**Background**

We rent out shelf checking to supermarket chains. We own the machines, move them from store to store, and leave them with shop staff who are not technicians. We need a shelf-scanning robot that drives along the aisles by itself during opening hours and photographs the shelves, so that gaps and wrong prices are found. It will be bumped by trolleys, kicked and splashed.

**Goals**

- Photograph shelves from the floor to 2.2 m while moving at 0.2 m/s, with at least two pixels on the 0.33 mm bars of full-size EAN codes.
- Work in aisles 1.5 m wide, and turn round on the spot in them.
- Travel at 1 m/s between aisles, and stop for a person in its way without touching them.
- Work 3.5 hours on a charge. Recharge within 4 hours, unattended, with its computers running.
- Let one person push a stopped or flat robot aside.
- Let our technician change the battery and worn charging contacts in the store with hand tools.

**Constraints**

- 150 robots a year.
- At most 600 x 600 mm on the floor, 2,050 mm high and 90 kg.
- Floors have 6 mm sills and 1:15 ramps, and must not be marked.
- It must take a 300 N kick low on its side and a 250 N blow on its emergency stop, which follows ISO 13850.
- Indoor use, with dust and spilled drinks.
- Our docks stay. They press two level rows of sprung contacts on the robot's rear, 209 and 227 mm above the floor, and give 25 A at 29 V.
- This is a mid-priced machine: cost counts, but a robot out of service costs us more.
- The maker is a sheet-metal and machine-building shop. It can't pay for large moulding tools, and two fitters assemble each robot by hand.

# The design

**What a 0.33 mm bar asks at 2.2 m**

I set the cameras 760 mm from the shelf, which leaves about 700 mm between robot and shelf for a shopper. A 2,840-pixel sensor with 2.74 µm pixels behind a 16 mm lens sees 7.78 / 16 x 760 = 370 mm of shelf.

One camera on a lift would need six heights for 2.2 m. At 0.2 m/s the robot passes its own field in 1.85 s, so the lift would have to stop every 0.3 s. Eight fixed cameras do it without moving parts. They stand 170 mm apart and tilt from 15° down to 40° up.

At 2.2 m the top camera looks across 975 mm. A 16 mm lens gives 0.167 mm a pixel there, or 1.98 pixels on a bar. The top two cameras therefore have 25 mm lenses, which give 0.107 mm. Elsewhere the worst pixel is 0.16 mm wide. An exposure of 0.3 ms blurs 0.2 m/s x 0.3 ms = 0.06 mm. That needs strong light: 112 LEDs, 83 W, in a column on each side of the lenses.

**One mast, on one side**

Scanning both sides at once would add 83 W of lamps and 24 W of cameras to a load of 385 W. The 3.5 hours would shrink to 2.7. So the robot scans its left side and drives each aisle both ways.

A mast in the middle would keep the weight central, but its lowest lens would stand above the body, at about 950 mm. It would look 51° down at a label at floor level, and the shelves above would hide the goods there. The mast stands at the left edge and reaches down to the base. The price is stability, which I return to in the check.

Its spine is an 80 x 40 x 4 mm aluminium box, held at the floor of the body and again at 629 mm. A 50 N push at the top bends the free 1,071 mm by FL³/3EI = 1.3 mm.

**Turning round in 1.5 m**

Two driven wheels on a middle axle, with a castor near each corner, let the body turn within a 350 mm radius. An axle 200 mm further back would sweep about 515 mm. While scanning, the robot's middle is 535 mm from the far shelf, so that leaves no room for a safety field. With the middle axle a 450 mm field fits.

**Tyres that stay down, a mast that doesn't nod**

Six points on an uneven floor need springing somewhere. Sprung castors would let the mast nod: 1 mm at one end of the 388 mm base moves its top by 4.4 mm. So the castors are rigid and the drives are sprung.

Each drive hangs on a 23 mm aluminium arm. The spring gives 3.4 N/mm x 20 mm x 165 / 100 = 112 N at the tyre, and the drive's weight adds about 44 N. The wheel can drop 8.8 mm and rise 7.7 mm. The foot or crest of a 1:15 ramp needs 6.4 mm. At the foot each tyre still carries about 97 N. A damper sets the robot down gently after a push.

The arm's pivot is only 40 mm above the floor. Traction then changes a tyre's load by 40 / 100 of itself; at axle height it would be 75 / 100.

**Torque at each wheel**

At the 90 kg limit, 0.5 m/s² up a 1:15 ramp with 2% rolling resistance asks 90 x (0.5 + 9.81 x 0.087) = 122 N, or 4.6 Nm a wheel. A 150 W motor through a 21:1 planetary reducer gives 0.48 x 21 x 0.9 = 9 Nm, and 20 Nm at peak against the reducer's 22.5. At 3,000 rpm the 150 mm wheel runs at 1.12 m/s.

The reducer lies inside a hollow steel spindle. Two 60 x 78 x 10 bearings on that spindle carry the wheel, with the tread's middle 4 mm from theirs, so the reducer carries little but torque. Spring-applied brakes hold 2 x 0.25 x 21 / 0.075 = 140 N, against 59 N on the ramp. A spring-return key releases them from a battery output that outlasts the main one.

**Energy from a 25 A dock**

385 W for 3.5 hours is 1,350 Wh. A 25.6 V, 60 Ah lithium iron phosphate pack holds 1,536 Wh. The dock fills it in 60 / 25 = 2.4 hours with the robot switched off, or about 3.6 hours while the computers and their electronics take some 8 A.

The 15 kg pack lies low between the wheels, on acetal runners, and slides out through a front hatch. Two nickel-plated copper strips meet the dock. They sit in a nylon block that is screwed on from outside, but its short leads and a terminal that catches behind it don't let it out far enough to undo nuts at its back, 19 mm inside the skirt. So each strip's two screws hold in threaded brass posts melted into the block, and the strip comes off from outside.

**Seeing people through a slot**

Two 270° safety scanners look through a 25 mm slot above the skirt. The rear one hangs head down. Four bars carry the body across the slot, almost wholly in the scanners' blind quarters.

From 1.12 m/s, braking at 1 m/s² takes 0.63 m. The 1,050 mm field leaves 0.42 m, or 0.37 s, to react. A safety relay first ramps the motors down, then removes their torque and closes the brakes.

**Frame and covers for 150 a year**

The chassis is laser-cut steel: a 5 mm base plate and 3 mm bent walls, with the mass kept low. Above it are aluminium plates and 2 mm bent aluminium. This is the maker's own trade and needs no tools.

The curved covers are vacuum-formed ABS, 4 mm on the skirt and 3 mm above. Injection tools for covers half a metre across can't be repaid. Forming asks for draft and for openings cut afterwards. One tool serves the front skirt, the rear skirt and the hatch. Small odd-shaped fittings are printed in nylon. Only the mast's small cap and the tyres are moulded.

Bent aluminium ribs hold the skirt. The castor brackets run outward as horns that stop a skirt pushed inward. An aluminium plate bonded behind the stop button spreads a blow.

**Leads, assembly and service**

Motor leads run from the moving arms to ties on the chassis walls. Power and signals rise through one 50 mm way in the neck. Most camera leads are tied down the spine.

The fitters build the chassis, then drives, battery, deck, body frame, mast and covers. Drives and mast are finished on the bench. Four screws open each side skirt, with contactor and distribution behind the left one and the motor driver behind the right. The hood's leads let it rise 250 mm before its plug is pulled.

**Check against the brief**

- Shelf height and bar codes: met by calculation from 760 mm, floor to 2.45 m, at least 2.0 pixels a bar. Beyond about 800 mm it falls short, so the robot must hold its distance. Focus isn't shown: the most tilted view spans 260 mm of depth, so aperture and light must be worked out together.
- 1.5 m aisles and turning: met, 350 mm swept radius.
- Speed: met, 1.12 m/s. Stopping short of a person: to be tested for one who stands, not met yet for one who lies on the floor. Down a 1:15 ramp, braking at 1 m/s² asks a friction of 0.5, so gentler braking from a lower speed must be set there for wet floors.
- 3.5 hours: a new pack is enough by calculation, using 88% of it, but the 385 W are still to be measured, and the low scanners asked for below will add to them. Little is left for ageing: the pack must be changed once it holds under 1,350 / 0.95 = 1,420 Wh, as its output cuts out at 5%. How soon that comes, and room for a larger pack, must be worked out before release. Recharge: 3.6 hours at a steady 25 A; whether the taper near full keeps it within 4 is to be tested.
- Pushing it aside: brake release provided; the effort is to be tested.
- Battery: met, eight screws and two plugs, with hand tools. Contacts: met, four screws free the two strips from outside.
- Size: met, about 525 x 532 x 1,830 mm. Mass: the parts add up to about 84 kg; to be weighed.
- Sills and ramps: wheel travel met; the grip to climb them, above all on wet floors, is to be tested. From rest, two castors at a 6 mm sill ask 0.65 x 258 = 168 N, a friction of 0.44 forward and 0.69 in reverse. A wet floor may give less, so larger castors or stiffer drive springs are needed first. Non-marking wheels: chosen as such; scuffing in turns on the spot is to be tested.
- Kick, blow, dust and spills: to be tested. The mast has a filter, and a sponge strip seals it to the hood. But the computers' fans also draw unfiltered air through the hood's slots, which must get a filter too.
- ISO 13850: two-channel circuit provided, to be assessed; the button's yellow background isn't in the model yet and must be added.
- Dock: strip heights met, centred at 209 and 227 mm. Reaching it unattended isn't shown: the 400 mm field stops a reversing robot if the dock rises into the scanners' plane, so a docking field has to be designed.
- Large moulding tools: met, the large covers need only forming tools. Price and labour: not costed, which must be done before release.

Two weak spots weigh most. A tall, narrow robot with an offset mast overturns at an estimated 80 N sideways at 1.5 m. Before release, its stance must widen and weight must move away from the mast, until it passes a tip test at a push set by a risk assessment. If that takes more than the 600 mm or the 90 kg allowed, I must ask the buyer. And there is no bumper: things lying wholly below the scanners' slot are seen only by small sensors that are not safety-rated. Before release, safety scanners low in the skirt must see a person lying there, since a bumper can't serve where stopping takes 0.63 m; their room and price have to be worked out.

The model that follows has none of this yet.

design.py (build123d, millimetres) builds the pieces and their assembly, and ends with product, the parts list, where each made piece names the folder of its shop programs. Part 1 of 5:

FILE: design.py
"""Shelf-scanning retail robot: two sprung wheel drives and four casters under a tapered body, and a fixed camera mast on its left.

The screen faces -y, the mast stands on +x, and the origin lies on the floor under the middle of the drive axle.
"""
import math
from collections import defaultdict
from contextlib import contextmanager
from functools import cache

from build123d import *


UP, DOWN, LEFT, RIGHT, FRONT, REAR = (0, 0, 1), (0, 0, -1), (1, 0, 0), (-1, 0, 0), (0, -1, 0), (0, 1, 0)
BOTH = (1, -1)


def tan(degrees):
    return math.tan(math.radians(degrees))


def cos(degrees):
    return math.cos(math.radians(degrees))


def sin(degrees):
    return math.sin(math.radians(degrees))


def pair(half, middle=0):
    return [middle - half, middle + half]


def grid(xs, ys, zs):
    """Every point with these coordinates; each is a number or a list."""
    xs, ys, zs = (v if isinstance(v, (list, tuple)) else [v] for v in (xs, ys, zs))
    return [(x, y, z) for x in xs for y in ys for z in zs]


def bolt_circle(d, count, z, start=0):
    return [(d / 2 * cos(start + 360 * k / count), d / 2 * sin(start + 360 * k / count), z) for k in range(count)]


# ---- Fasteners, by thread size
PITCH = {3: 0.5, 4: 0.7, 5: 0.8, 6: 1, 8: 1.25, 10: 1.5}
CLEAR = {3: 3.4, 4: 4.5, 5: 5.5, 6: 6.6, 8: 9}
CLINCH = {4: (5.4, 7.9, 2), 6: (8.7, 11, 4)}  # shank, body and height of self-clinching nuts
SINK = 2.24  # ISO 10642 head, in diameters
INSERT_D, INSERT_L = 5, 8  # M4 heat-set insert
GLUE = 0.1  # bond line: methacrylate adhesive on the covers, acrylic tape on the panes
WASHER_T, RING_T = 0.8, 1  # M4 washer and ring terminal

# ---- Skirt
WIDTH, LENGTH, HEIGHT, CORNER = 520, 530, 1830, 55
SKIRT_Z0, SKIRT_Z1, SKIRT_SEAM, SEAM_GAP = 45, 248, 165, 1
TUCK_R, TUCK_Z = 40, 72  # the lower edge turns in
SKIRT_WALL = 4
SKIRT_DRAFT = 3  # on the wings of the end panels
TRIM = 30  # a forming tool runs on past the trim line
HATCH_W, HATCH_TOP, HATCH_R = 386, 188, 12
HATCH_SCREW_X, HATCH_SCREW_Z = 180, [80, 155]
POCKET_L, POCKET_H, POCKET_DEEP, POCKET_Z = 230, 54, 8, 120
SIDE_RIB_Y, RIB_W, RIB_SCREWS = 142, 44, [14, 34]  # ribs, and their screws from the skin
SIDE_SCREW_Z = [80, 220]  # the side skirts are the doors of the two service bays
ARCH_X, ARCH_TOP, ARCH_R = (120, 238), 76, 20  # round the rear casters

# ---- Light band, shell and hood
BAND_Z0, BAND_Z1, BAND_T, BAND_PROUD = 273, 289, 3, 1
WALL = 3
TRIM_TILT = 44  # openings in the walls are routed from above, so their level edges are bevelled
SHELL_TOP, SHELL_EDGE = 632, 7
SHELL_ROWS = [(BAND_Z1 - TRIM, 522, 532), (430, 498, 517), (SHELL_TOP, 456, 488)]  # height, width, length
SHELL_MOUTH, SHELL_SCREW = (414, 448, 90), (194, 209)  # in its top flange
SHELL_NOTCH, SHELL_NOTCH_Y = (120, 30, 7), 222  # the flange passes the slot sensors
LEDGE_W, LEDGE_Z, LEDGE_OUT = 212, (594, 603, 620), 12
EYE_TOP, EYE_W = LEDGE_Z[0], 38  # windows of the floor sensors
EYES = {FRONT: (18, 28), REAR: (-100, 60)}  # off centre as seen, and height
EYE_PANE, EYE_PANE_Z = (50, 72), 564
POST_D, POST_H, POST_X, POST_Y, POST_ALONG, POST_BY_MAST = 15, 20, 247, 253, 90, 175  # posts behind the shell's lower edge
VENT_L, VENT_W, VENT_PITCH, VENT_COUNT, VENT_Z = 200, 7, 14, 17, 450  # rear air outlet
HOOD_Z0, HOOD_TOP, HOOD_W, HOOD_L = 637, 942, 454, 486
HOOD_LEAN = {FRONT: 12, REAR: 4, LEFT: 8.5, RIGHT: 8.5}
CROWN_R, CROWN_Y, SHOULDER_R = 1000, -100, 40
SLOT_TOP, SLOT_W, SLOT_FOOT = 655, 194, {FRONT: 240, REAR: 240, RIGHT: 320}  # raised parts of the hood's lower edge
SCREEN_W, SCREEN_H, SCREEN_R, SCREEN_Z = 200, 125, 20, 780
SLIT_L, SLIT_W, SLIT_Z = 60, 5, [715, 755]  # loudspeaker slits
STOP_Z, BUTTON_X, PANEL_HOLE = 790, [0, 70, -70], 22.3  # IEC 60947-5-1 mounting hole
BUTTON_PLATE = (220, 90)
PANE_T, PANE_LAP = 2, 4

# ---- Mast covers and cap
MAST_X0, MAST_X1, MAST_DEEP, MAST_TOP, MAST_R, MAST_SEAM = 92, 260, 230, 1710, 16, 823
MAST_PART = 238  # parting between cover and face
MAST_DRAFT = 1.5
MAST_CHEEK = 196  # the lower face reaches into the body
MAST_SLOT = MAST_DEEP + 2 * SEAM_GAP
SEAL_GAP, SEAL_W = 3, 8  # sponge strip between mast and hood, as squeezed
MAST_EYES = [(212, 1462, 22, 22), (212, 1405, 24, 44), (219, 1370, 32, 18), (217, 1333, 32, 18)]  # x, z, width, height
BROW_X0, BROW_Z, BROW_OUT, BROW_R = 108, (1329, 1348, 1358), 12, 9
GRILLE, GRILLE_Z = (176, 86, 8), 1640
GRILLE_SLIT, GRILLE_PITCH, GRILLE_COUNT, GRILLE_SCREW = (144, 6), 10, 8, 81
WINDOW_W, WINDOW_Y, WINDOW_Z = 40, [-60, 0, 60], {"lower": (335, 800), "upper": (846, 1670)}
FACE_SCREW_Y, BLOCK_Z = 91, [890, 1231, 1603]
FACE_OVER = {"lower": 0.08, "upper": 0}  # the formed sheet runs over its wall under the screws
CAP_X, CAP_W, CAP_L, CAP_R = 199, 80, 110, 8
CAP_SCREW_X, CAP_SCREW_Z, CAP_LENS_Y, CAP_LENS_Z, CAP_LENS = 226, [1743, 1799], -18, 1775, 25
CAP_DRAFT = 1  # about the height of its lenses
CAP_PANE_SUNK = 0.4

# ---- Chassis
BASE_Z, BASE_T, BASE_L = 44, 5, 494  # its ends back up hatch and rear skirt
BASE_TOP = BASE_Z + BASE_T
DECK_T = 5
DECK_Z = SKIRT_Z1 - DECK_T
STEEL, SHEET = 3, 2  # bent steel and bent aluminium
TUNNEL_X, TUNNEL_L, STERN = 96, 456, 246  # outer faces of the chassis walls, which run on to the stern
WALL_FOOT_X, WALL_FOOT_Y = 78, [-200, -65, 65, 200]
WALL_HEAD_X, WALL_HEAD_Y = 113, [-175, -80, 0, 80, 175]
CASTER_D, CASTER_W, CASTER_H, CASTER_TRAIL = 75, 25, 100, 25
CASTER_X, CASTER_Y = 177, {"front": -184, "rear": 204}  # as far out as they can swivel
CASTER_PLATE, CASTER_HOLES, CASTER_PLATE_T = 60, 45, 2.5  # standard top plate
OUTRIGGER_Y, OUTRIGGER_END, OUTRIGGER_TOP = {"front": (-226, -142), "rear": (142, STERN)}, 212, 170  # caster brackets
HORN_END, HORN_SHORT, HORN_LOW, HORN_HIGH = 250, 236, 9, 24  # of their cheeks; the short one stands in a rear corner
OUTRIGGER_SCREW, OUTRIGGER_SCREW_Z = 20, [124, 158]  # from the cheeks
RUNNER_X, RUNNER, RUNNER_SCREWS = 45, (20, 400, 8), [-170, 0, 170]
GUIDE, GUIDE_SCREWS, RAMP_MITRE = (20, TUNNEL_L, 6), [-185, -90, 90, 185], 60  # they leave the battery 1 mm at each side and above
GUIDE_Z, ROOF_GUIDE_X, ROOF_GUIDE_Y = 106, 36, 14
BATTERY = (172, 416, 126)
BATTERY_Z = BASE_TOP + RUNNER[2]
BATTERY_SOCKET = (-48, -222, 98)  # Anderson SB50
RETAINER_X, RETAINER_FOOT, RETAINER_UP = 35, 20, 46  # its screws
PAD_D, PAD_T, PAD_SQUEEZE, PAD_UP = 20, 5, 1.5, 24  # sponge pads behind the battery, 40 N together
RETAINER_AT = {REAR: BATTERY[1] / 2 + PAD_T - PAD_SQUEEZE, FRONT: BATTERY[1] / 2}
TRAY_Z, TRAY_Y0, TRAY_Y1, TRAY_SCREW_Y, TRAY_SCREW_Z = 192, -182, STERN, pair(165), 178  # power tray
GLAND_Y, TRUNK_Y, GLAND_Z, GLAND_D = 145, 190, 212, 30  # cable ways through the walls
GLANDS = {1: pair(GLAND_Y) + pair(TRUNK_Y), -1: pair(GLAND_Y)}
CHARGE_Z, CHARGE_BLOCK, CHARGE_SCREW_X, CHARGE_SEAT = 218, (84, 42, 18), 35, 15
STRIP, STRIP_PITCH, STRIP_SCREW_X = (60, 12, 4), 18, 18
CONTACT_D, CONTACT_COLLAR, CONTACT_COLLAR_L = 8, 10, 8  # posts behind the strips
STRIP_SEAT = CHARGE_BLOCK[2] - STRIP[2] / 2
SWITCH_X, SWITCH_Z, SWITCH_WAY = 135, 140, 44  # main switch, and the hole for its knob and nut in the skirt
SCANNER_Y, SCANNER_Z, SCANNER, SCANNER_HOLES = -215, 198, 60, 40
REAR_SCANNER_AT = (-10, -SCANNER_Y)  # it hangs head down from the body floor
HANGER_X, HANGER_Y = 51, 14  # screws of the scanner's bracket
NECK_RAIL, NECK_HOLES = (180, 20, BAND_Z0 - SKIRT_Z1), WALL_HEAD_Y[1:-1]
NECK_ANGLE, NECK_CROSS = 45, -25
NECK_WAY, WAY_D = (10, -70), 50  # cable way

# ---- Wheel drive; z runs outward along the axle from the arm's outer face
WHEEL_D, TREAD, TRACK = 150, 40, 420
AXLE_Z = WHEEL_D / 2
HUB_D, HUB_Z0, HUB_LIP, HUB_PCD = 138, 6, 73, 92
HUB_STEP_D, HUB_STEP, TYRE_CROWN, TYRE_R = 135, 6, 0.6, 5  # the tyre is keyed into a step at each side of the rim
HUB_Z1 = HUB_Z0 + TREAD
ARM_X = TRACK / 2 - TREAD / 2 - HUB_Z0
ARM_T, ARM_R, ARM_EYE, ARM_BORE, ARM_PCD = 23, 46, 12, 58, 78
PIVOT_Y, PIVOT_Z, BUSH_D, PIN_D, END_PLAY = -100, 40, 14, 12, 0.1  # a low pivot keeps traction from changing the tyre's load much
ARM_PIVOT = (PIVOT_Y, PIVOT_Z - AXLE_Z)
DROOP, BUMP = 5, 4.5
TAIL_LOW, TAIL_HIGH, TAIL_EYE, TAIL_BLEND = 9, 18, 7, 9
DAMPER_Y, DAMPER_L, DAMPER_D, DAMPER_STROKE = 100, 135, 15, 40  # eye to eye at half stroke
DAMPER_PIN, DAMPER_PIN_L = 6, 10  # ISO 7379 shoulder
ARM_DAMPER = (DAMPER_Y, (TAIL_LOW + TAIL_HIGH) / 2)
DAMPER_X, DAMPER_Z = ARM_X + DAMPER_PIN_L / 2, [AXLE_Z + ARM_DAMPER[1] + z for z in (0, DAMPER_L)]
DAMPER_BLOCK, DAMPER_SCREW = (20, 30, 30), 8  # under the deck
BLOCK_W, BLOCK_H, BLOCK_WALL_Z, BLOCK_BASE_X, BLOCK_BASE_Y = 30, 45, [72, 86], 110, 8  # pivot block and its screws
BLOCK_LEG_X, BLOCK_DROP = 121, 20  # its leg reaches down past the base plate
BLOCK_END = ARM_X - ARM_T - 1 - END_PLAY
PIN_L = 40  # ISO 7379 shoulder
PIN_SEAT = PIN_L - ARM_T - 2 - 2 * END_PLAY
SPRING_Y, SPRING_D, SPRING_WIRE, SPRING_COILS, SPRING_FREE, SPRING_FITTED = 65, 22, 2.2, 9, 90, 70
SPRING_Z = AXLE_Z + TAIL_HIGH
SEAT_D, SEAT_PIN_D, SEAT_TIP_D, SEAT_PIN_L = 25, 16, 10, 48.6
SEAT_L = DECK_Z - SPRING_Z - SPRING_FITTED
BUFFER_D, BUFFER_H, DROOP_BUFFER_H = 15, 8, 20
BEARING_BORE, BEARING_D, BEARING_W, BEARING_Z = 60, 78, 10, 12  # 6812-2RS
CLIP_Z, CLIP_GROOVE, CLIP_W = BEARING_Z + 2 * BEARING_W, 57, 2.15  # DIN 471 groove for 60
CLIP_LUG = 7.4  # DIN 471 size a
SPINDLE_FLANGE, SPINDLE_FLANGE_T, SPINDLE_SHOULDER, SPINDLE_BORE, SPINDLE_END, SPIGOT_L = 92, 5, 64, 53, 37, 3
SLIP, TIGHT, LEAD_IN = 0.05, 0.03, 0.5  # play of a pilot, interference of a press fit, and their chamfer
HUB_BORE = BEARING_D - TIGHT  # N7, as the outer rings turn under the load
GEAR_D, GEAR_Z, GEAR_PILOT, GEAR_PCD, RATIO = 52, 31, 32, 44, 21
SHAFT_D, KEY_W, KEY_TOP = 12, 4, 7.8  # DIN 6885 keyway
FLANGE_D, FLANGE_T, FLANGE_RECESS, FLANGE_FLOOR = 104, 5, 74, 38
MOTOR_FLANGE, MOTOR_PILOT, MOTOR_PCD, MOTOR_D, MOTOR_SHAFT = 60, 50, 70, 58, 8  # 60 mm servo flange
MOTOR_Z, BRAKE_Z, ENCODER_Z, BRAKE_PCD, ENCODER_PCD = -63, -77, -85, 48, 46  # rear faces and screws

# ---- Body frame
FLOOR_T, SHELF_T, SHELF = 6, 4, (442, 474, 50)
FLOOR_TOP = BAND_Z0 + FLOOR_T
SHELF_TOP = SHELL_TOP - WALL
SHELF_Z = SHELF_TOP - SHELF_T
FRAME_X, FRAME_Y, FRAME_SIDE, FRAME_W = -70, 140, -195, 240  # middle and inner faces of the walls
FRAME_H = SHELF_Z - FLOOR_TOP
FRAME_FLANGE, FRAME_SCREW, FRAME_SCREWS = 22, 14, [-85, 0, 85]
RACK_Z, RACK_X, RACK_SCREW_X, RACK_DROP = [422, 537], (-185, 0), [-172, -12], 14  # computer trays
PC_X, PC_SIZE, PC_HOLES, PC_HIGH = -110, (150, 230), (55, 90), {"graphics": 80, "navigation": 60}
FAN, FAN_T, FAN_HOLES, FAN_WAY, GUARD_T = 120, 25, 105, 114, 1  # standard 120 mm frame
FAN_X, FAN_Z, SHELF_AIR = -85, [388, 520], (-100, 72)
DUCT_HALF, DUCT_GAP = FRAME_W / 2 + 3 * SHEET, 2  # cheeks of the fan wall, and their gap to floor, shelf and shell
FAN_GLAND, FAN_GLAND_D = (14, FRAME_Y, 440), 20
DUCT_GLAND = (5, FRAME_Y, 308)  # for the rear scanner's leads
BOARD_T, BOARD_R, BOARD_UP, BOARD_EDGE, BOARD_HOLE = 1.6, 2, 8, 5, 3.2
POWER_BOARD, POWER_AT = (110, 150), (-110, -55)
CONTROL_BOARD, CONTROL_AT = (110, 90), (-110, 80)
RELAY_AT, RAIL_L, RAIL_SCREW = (130, -75), 70, 27  # EN 60715 top-hat rail
RELAY_W, END_CLAMP_W = 45, 6
SHELF_WAYS = [(20, -85), (20, 85)]
LINER_AT, LINER_L, LINER_H, LINER_FOOT, LINER_SCREW = 194, 330, 32, 24, (120, 15)
SLOT_Z, LUG_AT, LUG_W, LUG_T, LUG_Z = 642, 80, 15, 11, (656, 686)  # sensors and hood screws in the slots
SLOT_SPACER = {FRONT: 18, REAR: 30}  # they bring the lenses to 3 mm behind the lip of the hood
PEG_X, PEG_Y, PEG_D = 150, -203, 6
DISPLAY, DISPLAY_GAP, VESA = (228, 148, 14), 6.5, 75  # VESA 75
STAND_W, STAND_T, STAND_SCREW = 96, 3, (30, -130)
TOF, TOF_HOLES, TOF_DIP = (36, 18, 12), 16, 25
FLOOR_DIP = 50  # the floor is seen from 350 mm ahead of the skirt and from 160 mm behind it
DIP_Y, DIP_DROP, DIP_DOWN, DIP_SCREW_X, DIP_SCREW_Y = 235, 15, 13, 28, 221  # bracket of a floor sensor
RANGER, DEPTH_HOLES = (96, 25, 22), 45  # navigation depth camera

# Units with two mounting ears: middle, turn, and body length, width, height
DRIVER = ((30, 197), 0, (120, 70, 30))  # -y and z: on the right wall
BUS = ((-92, 196), 90, (52, 30, 24))  # y and z: this and the next three on the left wall
CONTACTOR = ((-45, 194), 90, (56, 44, 34))
PRECHARGE = ((-7, 185), 90, (28, 16, 15))
DIODE = ((25, 194), 90, (50, 30, 20))
FUSE = ((137, 130), 0, (36, 30, 24))  # x and z: it hangs behind the hatch
BAY_UNITS = {1: {"Bus block": BUS, "Contactor": CONTACTOR, "Precharge resistor": PRECHARGE, "Charge diode": DIODE}, -1: {"Motor driver": DRIVER}}
ROUTER = ((-105, -60), 90, (86, 100, 30))
SPEAKER = ((-110, -137), 0, (70, 36, 20))
EAR, EAR_T = 6, 2  # screw from the body

# ---- Inside the mast
SPINE_X, SPINE, SPINE_WALL, SPINE_TOP = 145, (80, 40), 4, 1700
CAMERA, PLATE_T = 29, 5  # 29 mm machine-vision body
SPINE_Y0 = CAMERA / 2 + PLATE_T
SPINE_Y, SPINE_Y1 = SPINE_Y0 + SPINE[1] / 2, SPINE_Y0 + SPINE[1]
SPINE_X0, SPINE_X1 = pair(SPINE[0] / 2, SPINE_X)
FOOT, FOOT_R, FOOT_SCREW, FOOT_WAY = (140, 100, 10), 8, (56, 36), 14
FOOT_SLOT = (8, 6 + SLIP)  # for the outer dowel, in line with both
PLUG, PLUG_R, PLUG_BOLT_X, PLUG_BOLT_UP = (70, 30, 45), 5, 20, 25  # 2 mm under the bore of an EN 755 box
PLUG_Y = (SPINE[1] - PLUG[1]) / 2 - SPINE_WALL  # the screws draw the spine's rear wall onto it
SPINE_Z = FLOOR_TOP + FOOT[2]
CLAMP_LEG, CLAMP_T, CLAMP_L, CLAMP_X, CLAMP_UP = 40, 5, 70, [-24, -8, 8, 24], 24  # shoulder angle
COLUMN_Z, COLUMN_PITCH = 993, 170
CAMERA_TILT = [-15, -10, -3, 5, 14, 25, 34, 40]  # upward
CAMERAS = [*(f"Shelf camera-{k}" for k in range(1, 7)), "Top camera-1", "Top camera-2"]
CAMERA_Z = [COLUMN_Z + COLUMN_PITCH * (k - 3.5) for k in range(len(CAMERA_TILT))]
CAMERA_X, CAMERA_BACK, CAMERA_HOLES, PLATE_HOLES = 205, -26, [-11, -1], (-50, 15)  # from the tilt axis
DEPTH_Z, DEPTH_X, DEPTH, DEPTH_SCREW = [COLUMN_Z + 2 * COLUMN_PITCH * k for k in (-1, 0, 1)], 223, (90, 25, 25), (170, 18)
CROSSBAR_T, CROSSBAR_W, CROSSBAR_SCREW = 12, 20, 9.5
SINK_X, SINK_Y, SINK_L, SINK_FOOT, SINK_HIGH, SINK_HALF, TOE_OUT = SPINE_X1 + CROSSBAR_W, 56, 1340, 4, 28, 14, 4
SINK_SCREW_Y, SINK_SCREW_Z = 75, [-640, -208, 208, 640]
CROSSBAR_Z = sorted([860, *(COLUMN_Z + z for z in SINK_SCREW_Z)])
LAMP, LAMP_T, LAMP_PAD_T, LAMP_SCREW = (26, 130), 0.8, 0.5, 37.5
LENS_W, LENS_L, LENS_UP, LENS_HIGH, LENS_SEAT = 16, 104, 3, 17, 4
BAFFLE = (42, 6)
CARRIER_Y, CARRIER_SCREW_Z, RANGER_Z = -84, [1390, 1460], 1429
HEAD, HEAD_Z, HEAD_HOLES = (70, 68, 74), 1735, (8, 22)  # camera head in the cap
HEAD_POST_X, HEAD_POST_Z = [150, 172], [1662, 1688]
MAST_FAN, MAST_FAN_HOLES, MAST_FAN_WAY, MAST_FAN_Y = 80, 71.5, 76, -29  # standard 80 mm frame
FILTER, FILTER_LEDGE = (150, 80, 5), 2  # the mat behind the grille
PLENUM, INTAKE_SCREW_Z, INTAKE_RIB_Z = 19, 33, 13  # depth behind the spine's flank
INTAKE_RIM = MAST_X0 + SHEET - SPINE_X0
THERMISTOR_AT = (SINK_X, SINK_SCREW_Y, 2 * COLUMN_Z - CARRIER_SCREW_Z[1])  # on the rear lamp rail, where the air is warmest

# ---- Places that several pieces share
SCREEN_PLANE = Plane((0, -HOOD_L / 2 + (SCREEN_Z - HOOD_Z0) * tan(HOOD_LEAN[FRONT]), SCREEN_Z), LEFT, (0, -cos(HOOD_LEAN[FRONT]), sin(HOOD_LEAN[FRONT])))
DISPLAY_PLANE = SCREEN_PLANE.offset(-DISPLAY_GAP - DISPLAY[2])
NECK_PLACES = [Pos(WALL_HEAD_X, 0) * Rot(0, 0, 90), *(Pos(-WALL_HEAD_X, s * NECK_HOLES[-1]) * Rot(0, 0, s * NECK_ANGLE) for s in BOTH), Pos(0, NECK_CROSS)]
BAY_WALLS = {s: Location(Plane((s * TUNNEL_X, 0, 0), (0, s, 0), (s, 0, 0))) for s in BOTH}
SCANNER_PLACES = {"front": Pos(0, SCANNER_Y, SCANNER_Z), "rear": Pos(*REAR_SCANNER_AT, FLOOR_TOP + DECK_Z - SCANNER_Z) * Rot(180, 0, 0)}
FRAME_PLACES = {FRONT: Pos(FRAME_X, -FRAME_Y) * Rot(0, 0, 180), REAR: Pos(FRAME_X, FRAME_Y), RIGHT: Pos(FRAME_SIDE, 0) * Rot(0, 0, 90)}
TURNS = {FRONT: Rot(0, 0, 0), LEFT: Rot(0, 0, 90), REAR: Rot(0, 0, 180), RIGHT: Rot(0, 0, -90)}  # from the front to that side
LINER_PLACES = {side: TURNS[side] * Pos(0, -LINER_AT) for side in (FRONT, REAR, RIGHT)}
RIB_PLACES = {side: [TURNS[side] * Pos(x, SKIRT_WALL + (GLUE - LENGTH / 2 if side[1] else -WIDTH / 2)) for x in pair(HATCH_SCREW_X if side[1] else SIDE_RIB_Y)] for side in TURNS}
CAMERA_PLACES = [Pos(CAMERA_X, 0, z) * Rot(0, -tilt, 0) for z, tilt in zip(CAMERA_Z, CAMERA_TILT)]
LAMP_PLACES = [Location(Plane((SINK_HIGH, 0, z - COLUMN_Z), (-sin(TOE_OUT), cos(TOE_OUT), 0), (cos(TOE_OUT), sin(TOE_OUT), 0))) for z in CAMERA_Z]
DIP_PLACE = Location(Plane((0, 0, -DIP_DROP), LEFT, (0, -cos(FLOOR_DIP), -sin(FLOOR_DIP)))) * Pos(0, -DIP_DOWN)
FUSE_WALL = Location(Plane((0, OUTRIGGER_Y["front"][0], 0), LEFT, FRONT))  # front cheek of a caster bracket
INTAKE_PLACE = Location(Plane((SPINE_X0, 0, GRILLE_Z), REAR, LEFT))
MAST_TOF_PLACES = [Location(Plane((x, CARRIER_Y - out, z + rise), RIGHT, (0, -cos(dip), -sin(dip))))
                   for (x, z, *_), out, rise, dip in zip(MAST_EYES[2:], (13, 11), (0, 9), (0, TOF_DIP))]
MAST_RANGER_PLACE = Location(Plane((MAST_EYES[0][0], CARRIER_Y, RANGER_Z), UP, FRONT))


# ================================================================ Features
ON, UNDER = (Align.CENTER, Align.CENTER, Align.MIN), (Align.CENTER, Align.CENTER, Align.MAX)


def seats(points, way):
    """Places at the points, with z along the way."""
    return [Location(Plane(point, z_dir=way)) for point in points]


def carried(places, points):
    """The points of a pattern, at each of the places."""
    return [tuple((place * Pos(point)).position) for place in places for point in points]


def turned(place, way):
    return tuple(round(v, 12) + 0 for v in (place * Pos(way)).position - place.position)


def boss(points, way, d, high):
    with Locations(seats(points, way)):
        Cylinder(d / 2, high, align=ON)


def drill(points, way, d, deep):
    """Holes into a face that looks along the way."""
    with Locations(seats(points, way)):
        Cylinder(d / 2, deep, align=UNDER, mode=Mode.SUBTRACT)


def tap_blind(points, way, size, deep):
    drill(points, way, size, deep)
    drill(points, way, size - PITCH[size], deep + 3 * PITCH[size])


def countersink(points, way, size, deep):
    drill(points, way, CLEAR[size], deep)
    with Locations(seats(points, way)):
        Cone(size / 2, SINK * size / 2, (SINK - 1) * size / 2, align=UNDER, mode=Mode.SUBTRACT)


def block(xs, ys, zs, mode=Mode.ADD):
    with Locations((sum(xs) / 2, sum(ys) / 2, sum(zs) / 2)):
        Box(*(abs(b - a) for a, b in (xs, ys, zs)), mode=mode)


def disc(d, z0, z1, mode=Mode.ADD):
    with Locations((0, 0, z0)):
        Cylinder(d / 2, z1 - z0, align=ON, mode=mode)


def outline(points, r=0):
    """A face through the points, its corners rounded."""
    if sum(a[0] * b[1] - a[1] * b[0] for a, b in zip(points, [*points[1:], points[0]])) < 0:
        points = points[::-1]
    with BuildSketch() as sketch:
        Polygon(*points, align=None)
        if r:
            fillet(sketch.vertices(), r)
    return sketch.face()


def rounded(w, h, r=None):
    """A rounded rectangle; without r, a slot or a circle."""
    with BuildSketch() as sketch:
        if r:
            RectangleRounded(w, h, r)
        elif w == h:
            Circle(w / 2)
        else:
            SlotOverall(max(w, h), min(w, h), rotation=0 if w > h else 90)
    return sketch.face()


def bent(points, t):
    """The section of a sheet that lies left of the line through the points, bent to an inside radius of t."""
    line = [Vector(*p) for p in points]
    ways = [(b - a).normalized() for a, b in zip(line, line[1:])]
    lefts = [Vector(-w.Y, w.X) for w in (ways[0], *ways, ways[-1])]
    other = [p + (a + b) * (t / (1 + a.dot(b))) for p, a, b in zip(line, lefts, lefts[1:])]
    with BuildSketch() as sketch:
        Polygon(*[(p.X, p.Y) for p in line + other[::-1]], align=None)
        for near, far, a, b in zip(line[1:], other[1:], ways, ways[1:]):
            for corner, r in zip((far, near) if a.cross(b).Z > 0 else (near, far), (t, 2 * t)):
                fillet(sketch.vertices().sort_by_distance(corner)[0], r)
    return sketch.face()


def half_section(points):
    """The face to revolve about z, from (diameter, z) points."""
    return Plane.XZ * outline([(d / 2, z) for d, z in points])


def rout(openings):
    for face, reach in openings:
        extrude(face, amount=reach, both=True, mode=Mode.SUBTRACT)


def unit_place(unit, z):
    return Pos(*unit[0], z) * Rot(0, 0, unit[1])


def ear_screws(unit, z):
    return carried([unit_place(unit, z)], grid(pair(unit[2][0] / 2 + EAR), 0, 0))


def board_screws(size, at=(0, 0), z=0):
    """At the corners, and half way along a long board."""
    rows = pair(size[1] / 2 - BOARD_EDGE, at[1]) + [at[1]] * (size[1] > 120)
    return grid(pair(size[0] / 2 - BOARD_EDGE, at[0]), rows, z)


def shell_posts(z):
    return grid(pair(POST_ALONG), pair(POST_Y), z) + grid(-POST_X, pair(POST_ALONG), z) + grid(POST_X, pair(POST_BY_MAST), z)


def rib_screws(z, sides=TURNS):
    return carried([place for side in sides for place in RIB_PLACES[side]], grid(0, RIB_SCREWS, z))


# ================================================================ Covers
def skirt_plan(inset):
    half, end = WIDTH / 2 - inset, LENGTH / 2 - inset
    nose = half - (end - SKIRT_SEAM) * tan(SKIRT_DRAFT)
    side = [(nose, -end), (half, -SKIRT_SEAM), (half, SKIRT_SEAM), (nose, end)]
    with BuildSketch() as plan:
        Polygon(*side, *[(-x, -y) for x, y in side], align=None)
        fillet([v for v in plan.vertices() if abs(v.Y) > SKIRT_SEAM + 1], CORNER - inset)
    return plan.face()


@cache
def skirt_end_body(inset=0):
    """The front of the base as a solid, out to the edges of its forming tool."""
    half, end = WIDTH / 2 - inset, LENGTH / 2 - inset
    side = [(half - (y - SKIRT_SEAM) * tan(SKIRT_DRAFT), -y) for y in (end, SKIRT_SEAM - TRIM)]
    with BuildPart() as body:
        with BuildSketch(Plane.XY.offset(TUCK_Z - TUCK_R + inset)) as plan:
            Polygon(*side, *[(-x, y) for x, y in side[::-1]], align=None)
            fillet(plan.vertices().group_by(Axis.Y)[0], CORNER - inset)
        extrude(amount=SKIRT_Z1 + TRIM)
        fillet(body.faces().sort_by(Axis.Z)[0].edges().sort_by(Axis.Y)[:-1], TUCK_R - inset)
        split(bisect_by=Plane((0, -end, SKIRT_Z1 + TRIM), z_dir=(0, -sin(SKIRT_DRAFT), cos(SKIRT_DRAFT))), keep=Keep.BOTTOM)
        fillet(body.faces().sort_by(Axis.Z)[-1].edges().sort_by(Axis.Y)[:-1], TRIM / 2)
        split(bisect_by=Plane((0, -end, SKIRT_Z0 - 2), z_dir=(0, sin(SKIRT_DRAFT), cos(SKIRT_DRAFT))))
    return body.part


@cache
def skirt_end_blank():
    with BuildPart() as panel:
        add(skirt_end_body())
        add(skirt_end_body(SKIRT_WALL), mode=Mode.SUBTRACT)
        block(pair(WIDTH), (-LENGTH, -SKIRT_SEAM - SEAM_GAP), (SKIRT_Z0, SKIRT_Z1), Mode.INTERSECT)
    return panel.part


def front_skirt_openings():
    low = SKIRT_Z0 - TRIM
    plane = Plane((0, -LENGTH / 2, (HATCH_TOP + SEAM_GAP + low) / 2), LEFT, REAR)
    return [(plane * rounded(HATCH_W + 2 * SEAM_GAP, HATCH_TOP + SEAM_GAP - low, HATCH_R + SEAM_GAP), TRIM)]


def make_front_skirt():
    with BuildPart() as panel:
        add(skirt_end_blank())
        rout(front_skirt_openings())
    return panel.part


def rear_skirt_openings():
    """For the charging strips and the main switch, and an arch round each caster."""
    plane, high = Plane((0, -LENGTH / 2, 0), RIGHT, REAR), ARCH_TOP - SKIRT_Z0 + ARCH_R + 2
    return [(plane * Pos(0, CHARGE_Z) * rounded(CHARGE_BLOCK[0] + 2, CHARGE_BLOCK[1] + 2, 7), 10),
            (plane * Pos(SWITCH_X, SWITCH_Z) * rounded(SWITCH_WAY, SWITCH_WAY), 10),
            *[(plane * Pos(x, ARCH_TOP - high / 2) * rounded(ARCH_X[1] - ARCH_X[0], high, ARCH_R), TUCK_R) for x in pair(sum(ARCH_X) / 2)]]


def make_rear_skirt():
    with BuildPart() as panel:
        add(skirt_end_blank())
        rout(rear_skirt_openings())
    return panel.part


def make_hatch():
    with BuildPart() as hatch:
        add(skirt_end_blank())
        with BuildSketch(Plane.XZ), Locations((0, HATCH_TOP / 2)):
            RectangleRounded(HATCH_W, HATCH_TOP, HATCH_R)
        extrude(amount=LENGTH, mode=Mode.INTERSECT)
        countersink(grid(pair(HATCH_SCREW_X), -LENGTH / 2, HATCH_SCREW_Z), FRONT, 4, SKIRT_WALL)
    return hatch.part


@cache
def skirt_side_body(inset=0):
    """A side of the base as a solid; it faces -y, with its skin at y = 0."""
    with BuildPart() as body:
        block(pair(SKIRT_SEAM + TRIM), (inset, TUCK_R + 1), (TUCK_Z - TUCK_R + inset, SKIRT_Z1 + TRIM))
        fillet(body.edges().filter_by(Axis.X).group_by(Axis.Z)[0].sort_by(Axis.Y)[0], TUCK_R - inset)
        for deep in (0, POCKET_DEEP):
            grow = inset * tan(22.5) - deep
            with BuildSketch(Plane((0, inset + deep, POCKET_Z), LEFT, FRONT)):
                RectangleRounded(POCKET_L + 2 * grow, POCKET_H + 2 * grow, 20 + grow)
        loft(ruled=True, mode=Mode.SUBTRACT)
        for deep, r in ((0, 8 - inset), (POCKET_DEEP, 4 + inset)):
            level = body.edges().filter_by_position(Axis.Y, inset + deep - 0.01, inset + deep + 0.01)
            fillet([e for e in level if abs(e.center().Z - POCKET_Z) < 35 and abs(e.center().X) < SKIRT_SEAM], r)
    return body.part


def make_side_skirt():
    with BuildPart() as panel:
        add(skirt_side_body())
        add(skirt_side_body(SKIRT_WALL), mode=Mode.SUBTRACT)
        block(pair(SKIRT_SEAM), pair(TUCK_R), (SKIRT_Z0, SKIRT_Z1), Mode.INTERSECT)
        countersink(grid(pair(SIDE_RIB_Y), 0, SIDE_SCREW_Z), FRONT, 4, SKIRT_WALL)
    return panel.part


def skirt_rib(foot, knee, panel_screws=()):
    """Screwed under the deck; its web deepens from the knee upward."""
    half, low, root, deep = RIB_W / 2, foot - DECK_Z, 3 * SHEET, RIB_SCREWS[1] + 8
    with BuildPart() as rib:
        extrude(Plane.XY.offset(low) * bent([(-half, 0), (half, 0), (half, deep)], SHEET), amount=-low - root, dir=UP)
        extrude(Plane.YZ * outline([(14, knee - DECK_Z), (14, low - 1), (deep, low - 1), (deep, -20)]), amount=half, both=True, mode=Mode.SUBTRACT)
        extrude(Plane.XZ.offset(-root) * bent([(half, -root), (half, 0), (-9, 0)], SHEET), amount=deep - root, dir=REAR)
        drill(grid(0, RIB_SCREWS, 0), UP, CLINCH[4][0], SHEET)
        for z in panel_screws:
            drill([(0, 0, z - DECK_Z)], FRONT, CLINCH[4][0], SHEET)
    return rib.part


def make_skirt_rib():
    """The front pair is bonded to its skirt and takes the hatch's screws; the side skirts are screwed to theirs."""
    return skirt_rib(TUCK_Z, TUCK_Z, sorted({*HATCH_SCREW_Z, *SIDE_SCREW_Z}))


def make_rear_rib():
    """Bonded to the rear skirt; a caster bracket backs it up."""
    return skirt_rib(CASTER_H, OUTRIGGER_TOP)


def band_plan(inset):
    grow = BAND_PROUD - inset
    return rounded(WIDTH + 2 * grow, LENGTH + 2 * grow, CORNER + grow)


def make_light_band():
    """One half of the opal diffuser."""
    with BuildPart() as band:
        extrude(band_plan(0), amount=BAND_Z1 - BAND_Z0 - SEAM_GAP / 2)
        extrude(band_plan(BAND_T), amount=BAND_Z1 - BAND_Z0, mode=Mode.SUBTRACT)
        split(bisect_by=Plane.XZ.offset(SEAM_GAP / 2))
    return band.part


@cache
def shell_body(inset=0):
    with BuildPart() as body:
        for z, width, length in SHELL_ROWS:
            with BuildSketch(Plane.XY.offset(z)):
                RectangleRounded(width - 2 * inset, length - 2 * inset, CORNER - inset)
        loft()
        if inset:
            split(bisect_by=Plane.XY.offset(SHELL_TOP - inset), keep=Keep.BOTTOM)
        fillet(body.faces().sort_by(Axis.Z)[-1].edges(), SHELL_EDGE - inset)
    return body.part


def shell_skin(side, z):
    """How far the shell's skin stands from the middle at that height."""
    return sum(row[2 if side[1] else 1] / 2 * math.prod((z - other[0]) / (row[0] - other[0]) for other in SHELL_ROWS if other is not row) for row in SHELL_ROWS)


def trim_plane(side, out, z):
    """Square to the router's spindle, while a cover stands on its rim on the angle plate."""
    x, y, _ = side
    return Plane((x * out, y * out, z), (-y, x, 0), (x * sin(TRIM_TILT), y * sin(TRIM_TILT), cos(TRIM_TILT)))


def shell_openings():
    def on(side, z):
        return trim_plane(side, shell_skin(side, z), z)

    seen = sin(TRIM_TILT + 5)  # of a height on the wall

    def eye(side):
        x, height = EYES[side]
        high = height / 2 * seen
        window = outline([(-EYE_W / 2, high), (4 - EYE_W / 2, -high), (EYE_W / 2 - 4, -high), (EYE_W / 2, high)], 4)
        return on(side, EYE_TOP - height / 2) * Pos(x, 0) * window, height // 2 + 6

    return [(Plane.XY.offset(SHELL_TOP) * rounded(*SHELL_MOUTH), 10), *[(Pos(0, y, SHELL_TOP) * rounded(*SHELL_NOTCH), 10) for y in pair(SHELL_NOTCH_Y)], eye(FRONT), eye(REAR),
            *[(on(REAR, VENT_Z + VENT_PITCH * (k - (VENT_COUNT - 1) / 2)) * Pos(-FRAME_X, 0) * rounded(VENT_L, VENT_W), 10) for k in range(VENT_COUNT)],
            (on(LEFT, (BAND_Z1 + SHELL_TOP) / 2) * rounded(MAST_SLOT, (SHELL_TOP - BAND_Z1) * seen + 2 * TRIM, 8), 150)]


def make_shell():
    with BuildPart() as shell:
        add(shell_body())
        add(shell_body(WALL), mode=Mode.SUBTRACT)
        split(bisect_by=Plane.XY.offset(BAND_Z1))
        rout(shell_openings())
        drill(grid(pair(SHELL_SCREW[0]), pair(SHELL_SCREW[1]), SHELL_TOP), UP, CLEAR[4], WALL)
    return shell.part


def eye_place(side):
    """Inside the shell, behind a floor sensor's opening; z points inward."""
    low, high = (Vector(EYES[side][0], WALL + GLUE - shell_skin(FRONT, z), z) for z in pair(EYE_PANE[1] / 2, EYE_PANE_Z))
    return TURNS[side] * Location(Plane((low + high) / 2, LEFT, (high - low).cross(Vector(LEFT))))


def make_eye_pane():
    with BuildPart() as pane:
        extrude(rounded(*EYE_PANE, 4), amount=PANE_T)
    return pane.part


def ledge_section(points):
    """Foot, nose and head of a ledge, with the nose rounded."""
    with BuildSketch() as section:
        add(outline(points))
        fillet(section.vertices().sort_by(Axis.X)[0], 4)
    return section.face()


def make_front_ledge():
    """The brow over the floor sensor's window."""
    points = [(shell_skin(FRONT, LEDGE_Z[0]) - shell_skin(FRONT, z) - out, z - LEDGE_Z[0]) for z, out in zip(LEDGE_Z, (0, LEDGE_OUT + 2, 0))]
    with BuildPart() as ledge:
        extrude(Plane.YZ * ledge_section(points), amount=LEDGE_W / 2, both=True)
    return ledge.part


def hood_skin(side, z):
    return (HOOD_L if side[1] else HOOD_W) / 2 - (z - HOOD_Z0) * tan(HOOD_LEAN[side])


@cache
def hood_body(inset=0):
    def flank(side):
        return [(hood_skin(side, z) - inset / cos(HOOD_LEAN[side]), z) for z in (HOOD_Z0 - TRIM, HOOD_TOP + TRIM)]

    with BuildPart() as body:
        for plane, low, high, mode in ((Plane.XZ, RIGHT, LEFT, Mode.ADD), (Plane.YZ, FRONT, REAR, Mode.INTERSECT)):
            extrude(plane * outline([(-out, z) for out, z in flank(low)] + flank(high)[::-1]), amount=WIDTH, both=True, mode=mode)
        fillet(body.edges().filter_by_position(Axis.Z, HOOD_Z0, HOOD_TOP), CORNER - inset)
        with BuildSketch(Plane.YZ), Locations((CROWN_Y, HOOD_TOP - CROWN_R)):
            Circle(CROWN_R - inset)
        extrude(amount=WIDTH, both=True, mode=Mode.INTERSECT)
        fillet(body.faces().sort_by(Axis.Z)[-1].edges(), SHOULDER_R - inset)
    return body.part


def mast_notch(long):
    """In plan, where the hood's top goes round the mast."""
    near, half = MAST_X0 - SEAL_GAP, MAST_SLOT / 2
    cheek = [(near, 2 - half), (near + 50, -half), (near + long, -half)]
    return outline(cheek + [(x, -y) for x, y in cheek[::-1]], MAST_R + SEAL_GAP)


def hood_openings():
    def on(side, z):
        return trim_plane(side, hood_skin(side, z), z)

    seen = {side: sin(TRIM_TILT + lean) for side, lean in HOOD_LEAN.items()}  # of a height on that wall

    def raised_edge(side):
        foot = SLOT_FOOT[side] / 2 + 5
        flank = [(foot, -24), (foot, -3), (SLOT_W / 2, SLOT_TOP - HOOD_Z0)]
        slot = flank + [(-x, z) for x, z in flank[::-1]]
        return on(side, HOOD_Z0) * outline([(x, z * seen[side]) for x, z in slot], 7), 20

    return [(Plane.XY.offset(HOOD_TOP) * mast_notch(100), 80),
            raised_edge(REAR), raised_edge(RIGHT), *[(on(RIGHT, z) * rounded(SLIT_L, SLIT_W), 10) for z in SLIT_Z],
            raised_edge(FRONT), (on(FRONT, SCREEN_Z) * rounded(SCREEN_W, SCREEN_H * seen[FRONT], SCREEN_R), 50),
            (on(LEFT, SCREEN_Z + 15) * rounded(MAST_SLOT, 345 * seen[LEFT], 8), 130)]


def button_places():
    """Stop, reset and brake release, on the hood's rear wall."""
    lean = HOOD_LEAN[REAR]
    return [Location(Plane((x, hood_skin(REAR, STOP_Z), STOP_Z), LEFT, (0, cos(lean), sin(lean)))) for x in BUTTON_X]


def make_button_plate():
    """Bonded inside the hood; it spreads a blow on the stop button."""
    with BuildPart() as plate:
        extrude(rounded(*BUTTON_PLATE, 10), amount=SHEET)
        drill(grid(BUTTON_X, 0, 0), DOWN, PANEL_HOLE + 0.7, SHEET)
    return plate.part


def make_hood():
    with BuildPart() as hood:
        add(hood_body())
        add(hood_body(WALL), mode=Mode.SUBTRACT)
        split(bisect_by=Plane.XY.offset(HOOD_Z0))
        rout(hood_openings())
        with Locations(button_places()):
            Cylinder(PANEL_HOLE / 2, 4 * WALL, mode=Mode.SUBTRACT)
    return hood.part


def lug_face(side):
    """Where a lug is bonded to the hood, from the foot of the slot liner."""
    return [(LINER_AT + GLUE + WALL / cos(HOOD_LEAN[side]) - hood_skin(side, z), z - SHELF_TOP) for z in LUG_Z]


def hood_lug(side):
    """Bonded inside the hood; it stands on the shelf and is screwed to a slot liner."""
    low, high = lug_face(side)
    with BuildPart() as lug:
        section = [low, high, (high[0] + 4, high[1]), (0, low[1] + 7), (0, 0), (-LUG_T, 0), (-LUG_T, low[1])]
        extrude(Plane.YZ * outline(section), amount=LUG_W / 2, both=True)
        drill([(0, 0, SLOT_Z - SHELF_TOP)], REAR, CLEAR[4], LUG_T)
    return lug.part


def make_rear_lug():
    return hood_lug(REAR)


def make_side_lug():
    return hood_lug(RIGHT)


def make_hood_peg():
    """Stands on the shelf and locates the hood's front."""
    (low, high), y = lug_face(FRONT), PEG_Y + LINER_AT
    with BuildPart() as peg:
        section = [low, high, (high[0] + 4, high[1]), (y + 5, low[1] + 7), (y + 5, 0), (y - 5, 0), (y - 5, low[1])]
        extrude(Plane.YZ * outline(section), amount=LUG_W / 2, both=True)
        boss([(0, y, 0)], DOWN, PEG_D, 7)
        chamfer(peg.edges().sort_by(Axis.Z)[0], 1)
    return peg.part


def make_screen_pane():
    with BuildPart() as pane:
        extrude(rounded(SCREEN_W + 4 * PANE_LAP, SCREEN_H + 5 * PANE_LAP, SCREEN_R), amount=PANE_T)
    return pane.part


def mast_half(x):
    """Half the depth of the mast, which is widest at the parting."""
    return MAST_DEEP / 2 - abs(x - MAST_PART) * tan(MAST_DRAFT)


@cache
def mast_body(which, inset=0):
    """The "cover", the "upper" face or the "lower" face as a solid, drafted from its rim to its crown."""
    rim, crown, widest, z0, z1 = {"cover": (MAST_PART + 5, MAST_X0 + inset, MAST_PART, MAST_SEAM - TRIM, MAST_TOP),
                                  "upper": (MAST_PART - 5, MAST_X1 - inset, MAST_PART, MAST_SEAM - TRIM, MAST_TOP),
                                  "lower": (MAST_CHEEK - 5, MAST_X1 - inset, MAST_CHEEK, BAND_Z1 - TRIM, MAST_SEAM + TRIM)}[which]
    with BuildPart() as body:
        for x in (rim, crown):
            less = inset + (x - widest) * math.copysign(tan(MAST_DRAFT), crown - rim)
            with BuildSketch(Plane.YZ.offset(x)), Locations((0, (z0 + z1) / 2)):
                Rectangle(MAST_DEEP - 2 * less, z1 - z0 - 2 * less)
        loft(ruled=True)
        fillet([e for e in body.edges() if abs(e.center().X - rim) > 1], MAST_R - inset)
    return body.part


def mast_cover_openings():
    axis = (sin(MAST_DRAFT), -cos(MAST_DRAFT), 0)
    eyes = [Plane((x, -mast_half(x), z), (cos(MAST_DRAFT), sin(MAST_DRAFT), 0), axis) * rounded(w, h) for x, z, w, h in MAST_EYES]
    grille = Plane((MAST_X0, 0, GRILLE_Z), FRONT, RIGHT) * rounded(GRILLE[0] + 2 * SEAM_GAP, GRILLE[1] + 2 * SEAM_GAP, GRILLE[2] + SEAM_GAP)
    neck = Plane((MAST_PART, -5, MAST_TOP - 2), REAR, LEFT) * rounded(60, 26, 7)  # under the cap
    return [*[(face, 8) for face in (*eyes, grille)], (neck, 56)]


def make_mast_cover():
    with BuildPart() as cover:
        add(mast_body("cover"))
        add(mast_body("cover", WALL), mode=Mode.SUBTRACT)
        block((0, MAST_PART - SEAM_GAP / 2), pair(MAST_DEEP), (MAST_SEAM + SEAM_GAP, HEIGHT), Mode.INTERSECT)
        rout(mast_cover_openings())
    return cover.part

def make_grille():
    """Flush in the mast cover; two screws free it and the filter mat."""
    with BuildPart() as grille:
        with BuildSketch():
            RectangleRounded(*GRILLE)
            with GridLocations(0, GRILLE_PITCH, 1, GRILLE_COUNT):
                SlotOverall(*GRILLE_SLIT, mode=Mode.SUBTRACT)
        extrude(amount=-SHEET)
        drill(grid(pair(GRILLE_SCREW), 0, 0), UP, CLEAR[4], SHEET)
    return grille.part


def mast_face_openings(which):
    z0, z1 = WINDOW_Z[which]
    return [(Plane((MAST_X1, y, (z0 + z1) / 2), UP, LEFT) * rounded(z1 - z0, WINDOW_W, 10), 8) for y in WINDOW_Y]


def face_screws(which):
    return grid(MAST_X1, pair(FACE_SCREW_Y), [z for z in CROSSBAR_Z + BLOCK_Z if (z > MAST_SEAM) == (which == "upper")])


def mast_face(which, rim, zs):
    with BuildPart() as face:
        add(mast_body(which))
        add(mast_body(which, WALL), mode=Mode.SUBTRACT)
        block((rim, WIDTH), pair(MAST_DEEP), zs, Mode.INTERSECT)
        rout(mast_face_openings(which))
        drill(face_screws(which), LEFT, CLEAR[4], WALL)
    return face.part


def make_upper_mast_face():
    return mast_face("upper", MAST_PART, (MAST_SEAM + SEAM_GAP, HEIGHT))


def make_lower_mast_face():
    return mast_face("lower", MAST_CHEEK, (BAND_Z1 + SEAM_GAP, MAST_SEAM))


def mast_pane(which):
    z0, z1 = WINDOW_Z[which]
    with BuildPart() as pane:
        extrude(rounded(WINDOW_W + 2 * PANE_LAP, z1 - z0 + 4 * PANE_LAP, 6), amount=PANE_T)
    return pane.part


def make_upper_pane():
    return mast_pane("upper")


def make_lower_pane():
    return mast_pane("lower")


def make_cover_block():
    """Bonded inside the mast cover; the upper face is screwed to it."""
    end = MAST_X1 - WALL
    bond = [(x - end, mast_half(x) - WALL - GLUE - FACE_SCREW_Y) for x in (MAST_PART - 2, MAST_PART - 30)]
    with BuildPart() as piece:
        extrude(outline([(0, -6), (0, 6), *bond, (bond[1][0], bond[1][1] - 4), (-20, -6)]), amount=LUG_W / 2, both=True)
        drill([(0, 0, 0)], LEFT, INSERT_D, INSERT_L + 3)
    return piece.part


def make_mast_ledge():
    """The brow on the mast's front, through which the lowest sensor looks down."""
    (x, z, w, h), long, high = MAST_EYES[-1], MAST_PART - 1 - BROW_X0, BROW_Z[-1] - BROW_Z[0]
    with BuildPart() as ledge:
        section = ledge_section([(-out, level - BROW_Z[0]) for level, out in zip(BROW_Z, (0, BROW_OUT + 2, 0))])
        extrude(Plane.YZ * section, amount=long, dir=LEFT)
        for blend in (Plane((long, 0, high / 2), LEFT, FRONT) * rounded(2 * long, high + 1, BROW_R), Pos(long, 0) * rounded(2 * long + 1, 2 * BROW_OUT + 3, BROW_R)):
            extrude(blend, amount=2 * high, both=True, mode=Mode.INTERSECT)
        rout([(Plane((x - BROW_X0, 0, z - BROW_Z[0]), LEFT, FRONT) * rounded(w, h), 20)])
    return ledge.part


CAP_RIM = Plane((MAST_PART - CAP_X, 0, SEAM_GAP / 2), z_dir=(-sin(MAST_DRAFT), 0, cos(MAST_DRAFT)))


def cap_grow(z, inset=0):
    return (CAP_LENS_Z - z) * tan(CAP_DRAFT) - inset


def cap_screws(inset=0):
    return [(CAP_SCREW_X, -CAP_L / 2 - cap_grow(z, inset), z) for z in CAP_SCREW_Z]


def cap_body(inset=0):
    grow = cap_grow(MAST_TOP - 5, inset)
    with BuildPart() as body:
        with BuildSketch(Plane.XY.offset(-5)):
            RectangleRounded(CAP_W + 2 * grow, CAP_L + 2 * grow, CAP_R + grow)
        extrude(amount=HEIGHT - MAST_TOP + 5 - inset, taper=CAP_DRAFT)
        fillet(body.edges().group_by(Axis.Z)[-1], 5 - inset)
        split(bisect_by=CAP_RIM)
    return body.part


def make_cap():
    with BuildPart() as cap:
        add(cap_body())
        add(cap_body(WALL), mode=Mode.SUBTRACT)
        drill([(-CAP_W, CAP_LENS_Y, CAP_LENS_Z - MAST_TOP)], RIGHT, CAP_LENS, 2 * CAP_W)
        drill([(0, CAP_LENS_Y, HEIGHT - MAST_TOP)], UP, CAP_LENS, WALL)
        drill(carried([Pos(-CAP_X, 0, -MAST_TOP)], cap_screws(-1)), FRONT, CLEAR[3], 2 * WALL)
    return cap.part


def make_cap_pane():
    """Bonded flush into each window of the cap."""
    with BuildPart() as pane:
        disc(CAP_LENS - 2 * GLUE, -PANE_T, 0)
    return pane.part


# ================================================================ Chassis
def block_screws(z):
    return grid(pair(BLOCK_BASE_X), pair(BLOCK_BASE_Y, PIVOT_Y), z)


def make_base_plate():
    with BuildPart() as plate:
        with BuildSketch() as plan:
            Rectangle(2 * TUNNEL_X, BASE_L)
            with Locations((0, PIVOT_Y)):
                Rectangle(2 * (BLOCK_LEG_X - 1), BLOCK_W + 8)
            with Locations((0, SPRING_Y)):
                Rectangle(2 * ARM_X, BUFFER_D + 10)
            fillet(plan.vertices(), 5)
        extrude(amount=BASE_T)
        drill(grid(pair(WALL_FOOT_X), WALL_FOOT_Y, BASE_T), UP, 5, BASE_T)
        drill(grid(pair(RETAINER_X), [side[1] * (y + RETAINER_FOOT) for side, y in RETAINER_AT.items()], BASE_T), UP, 5, BASE_T)
        drill(grid(pair(RUNNER_X), RUNNER_SCREWS, BASE_T) + grid(pair(ARM_X - ARM_T / 2), SPRING_Y, BASE_T), UP, 4, BASE_T)
        drill(block_screws(BASE_T), UP, CLEAR[6], BASE_T)
    return plate.part


def outrigger_screws(x, ends=OUTRIGGER_Y):
    return grid(x, [y + s * OUTRIGGER_SCREW for end in ends for y, s in zip(OUTRIGGER_Y[end], BOTH)], OUTRIGGER_SCREW_Z)


def bay_screws(s, out=0):
    return carried([BAY_WALLS[s]], [p for unit in BAY_UNITS[s].values() for p in ear_screws(unit, out)])


def chassis_wall(s):
    """One side of the battery tunnel; its outer face carries the units of that side's service bay."""
    x, out = s * TUNNEL_X, (s, 0, 0)
    line = [(WALL_FOOT_X - 10, BASE_TOP), (TUNNEL_X, BASE_TOP), (TUNNEL_X, DECK_Z - STEEL), (WALL_HEAD_X + 13, DECK_Z - STEEL)]
    with BuildPart() as wall:
        extrude(Plane.XZ.offset(TUNNEL_L / 2) * bent([(s * u, z) for u, z in line[::s]], STEEL), amount=TUNNEL_L / 2 + STERN, dir=REAR)
        drill(grid(s * WALL_FOOT_X, WALL_FOOT_Y, BASE_TOP), DOWN, CLEAR[5], STEEL)
        drill(grid(s * WALL_HEAD_X, WALL_HEAD_Y, DECK_Z), UP, CLINCH[6][0], STEEL)
        drill(outrigger_screws(x), out, CLINCH[6][0], STEEL)
        drill(grid(x, PIVOT_Y, BLOCK_WALL_Z), out, CLEAR[6], STEEL)
        drill(grid(x, TRAY_SCREW_Y, TRAY_SCREW_Z), out, CLEAR[4], STEEL)
        drill(grid(x, GLANDS[s], GLAND_Z), out, GLAND_D, STEEL)
        drill(grid(x, GUIDE_SCREWS, GUIDE_Z) + bay_screws(s), out, 4, STEEL)
    return wall.part


def make_left_chassis_wall():
    return chassis_wall(1)


def make_right_chassis_wall():
    return chassis_wall(-1)


def caster_bracket(end):
    """Its cheeks run on as horns, which take a kick on the skirt. The caster's axis lies at y = 0."""
    (y0, y1), here = (y - CASTER_Y[end] for y in OUTRIGGER_Y[end]), Pos(-TUNNEL_X, -CASTER_Y[end], -CASTER_H)
    long, tip, high, root, leg = OUTRIGGER_END - TUNNEL_X, HORN_END - TUNNEL_X, OUTRIGGER_TOP - CASTER_H, 3 * STEEL, OUTRIGGER_SCREW + 12
    with BuildPart() as bracket:
        extrude(Plane.YZ.offset(root) * bent([(y0, high), (y0, 0), (y1, 0), (y1, high)], STEEL), amount=tip - root, dir=LEFT)
        extrude(Plane.XZ * outline([(30, high), (tip, HORN_HIGH), (tip, high)]), amount=y1 - y0, both=True, mode=Mode.SUBTRACT)
        block((long, tip), (y0, y1), (0, HORN_LOW), Mode.SUBTRACT)
        if end == "rear":
            block((HORN_SHORT - TUNNEL_X, tip), (0, y1), (0, high), Mode.SUBTRACT)
        fillet(bracket.edges().filter_by(Axis.Y).filter_by_position(Axis.X, long + 1, tip + 1), 3)
        for flange in ([(root, y1), (0, y1), (0, y1 - leg)], [(0, y0 + leg), (0, y0), (root, y0)]):
            extrude(Plane.XY.offset(high) * bent(flange, STEEL), amount=high - 12, dir=DOWN)
        drill(carried([here], outrigger_screws(TUNNEL_X, [end])), RIGHT, CLEAR[6], STEEL)
        drill(grid(pair(CASTER_HOLES / 2, CASTER_X - TUNNEL_X), pair(CASTER_HOLES / 2), 0), DOWN, CLEAR[6], STEEL)
    return bracket.part


def make_caster_bracket():
    """For both front casters; the left one carries the main fuse."""
    with BuildPart() as bracket:
        add(caster_bracket("front"))
        drill(carried([Pos(-TUNNEL_X, -CASTER_Y["front"], -CASTER_H) * FUSE_WALL], ear_screws(FUSE, 0)), FRONT, CLINCH[4][0], STEEL)
    return bracket.part


def make_rear_left_bracket():
    """It carries the main switch."""
    with BuildPart() as bracket:
        add(caster_bracket("rear"))
        drill([(SWITCH_X - TUNNEL_X, STERN - CASTER_Y["rear"], SWITCH_Z - CASTER_H)], REAR, PANEL_HOLE, STEEL)
    return bracket.part


def make_rear_right_bracket():
    with BuildPart() as bracket:
        mirror(caster_bracket("rear"), about=Plane.XZ)
    return bracket.part


def slide_strip(size, screws):
    """The battery slides along its top; both ends are ramps."""
    wide, long, high = size
    top = long / 2 - high * tan(RAMP_MITRE)
    with BuildPart() as strip:
        extrude(Plane.YZ * outline([(-long / 2, 0), (long / 2, 0), (top, high), (-top, high)]), amount=wide / 2, both=True)
        countersink(grid(0, screws, high), UP, 4, high)
    return strip.part


def make_battery_runner():
    return slide_strip(RUNNER, RUNNER_SCREWS)


def make_battery_guide():
    """On both walls and under the roof of the tunnel, proud of every nut and screw there."""
    return slide_strip(GUIDE, GUIDE_SCREWS)


def make_battery_retainer():
    with BuildPart() as retainer:
        extrude(Plane.YZ * bent([(-RETAINER_FOOT - 10, 0), (0, 0), (0, RETAINER_UP + 16)], STEEL), amount=RETAINER_X + 20, both=True)
        fillet(retainer.edges().filter_by(Axis.Y).group_by(Axis.Z)[-1], 6)
        drill(grid(pair(RETAINER_X), -RETAINER_FOOT, 0), DOWN, CLEAR[5], STEEL)
        drill(grid(pair(RETAINER_X), 0, RETAINER_UP), REAR, CLEAR[6], STEEL)
    return retainer.part


def roof_screws(z):
    return grid(pair(ROOF_GUIDE_X), [ROOF_GUIDE_Y + y for y in GUIDE_SCREWS], z)


def make_power_tray():
    """Roof of the battery tunnel and floor of the cable duct between the bays; its rear flange carries the charging strips."""
    half, end, middle = TUNNEL_X - STEEL, TUNNEL_L / 2, CHARGE_Z - TRAY_Z
    with BuildPart() as tray:
        extrude(Plane.XZ.offset(-end) * bent([(half, -24), (half, 0), (-half, 0), (-half, -24)], SHEET), amount=end - TRAY_Y0, dir=FRONT)
        extrude(Plane.YZ * bent([(end, -SHEET), (TRAY_Y1, -SHEET), (TRAY_Y1, DECK_Z - TRAY_Z - 1)], SHEET), amount=half - 6, both=True)
        for s in BOTH:
            drill(grid(s * half, TRAY_SCREW_Y, TRAY_SCREW_Z - TRAY_Z), (s, 0, 0), CLINCH[4][0], SHEET)
        drill(roof_screws(0), UP, CLINCH[4][0], SHEET)
        drill(grid(pair(CHARGE_SCREW_X), TRAY_Y1, middle), REAR, CLINCH[4][0], SHEET)
        rout([(Plane((0, TRAY_Y1, middle), LEFT, FRONT) * rounded(54, 33, 3), SHEET)])
    return tray.part
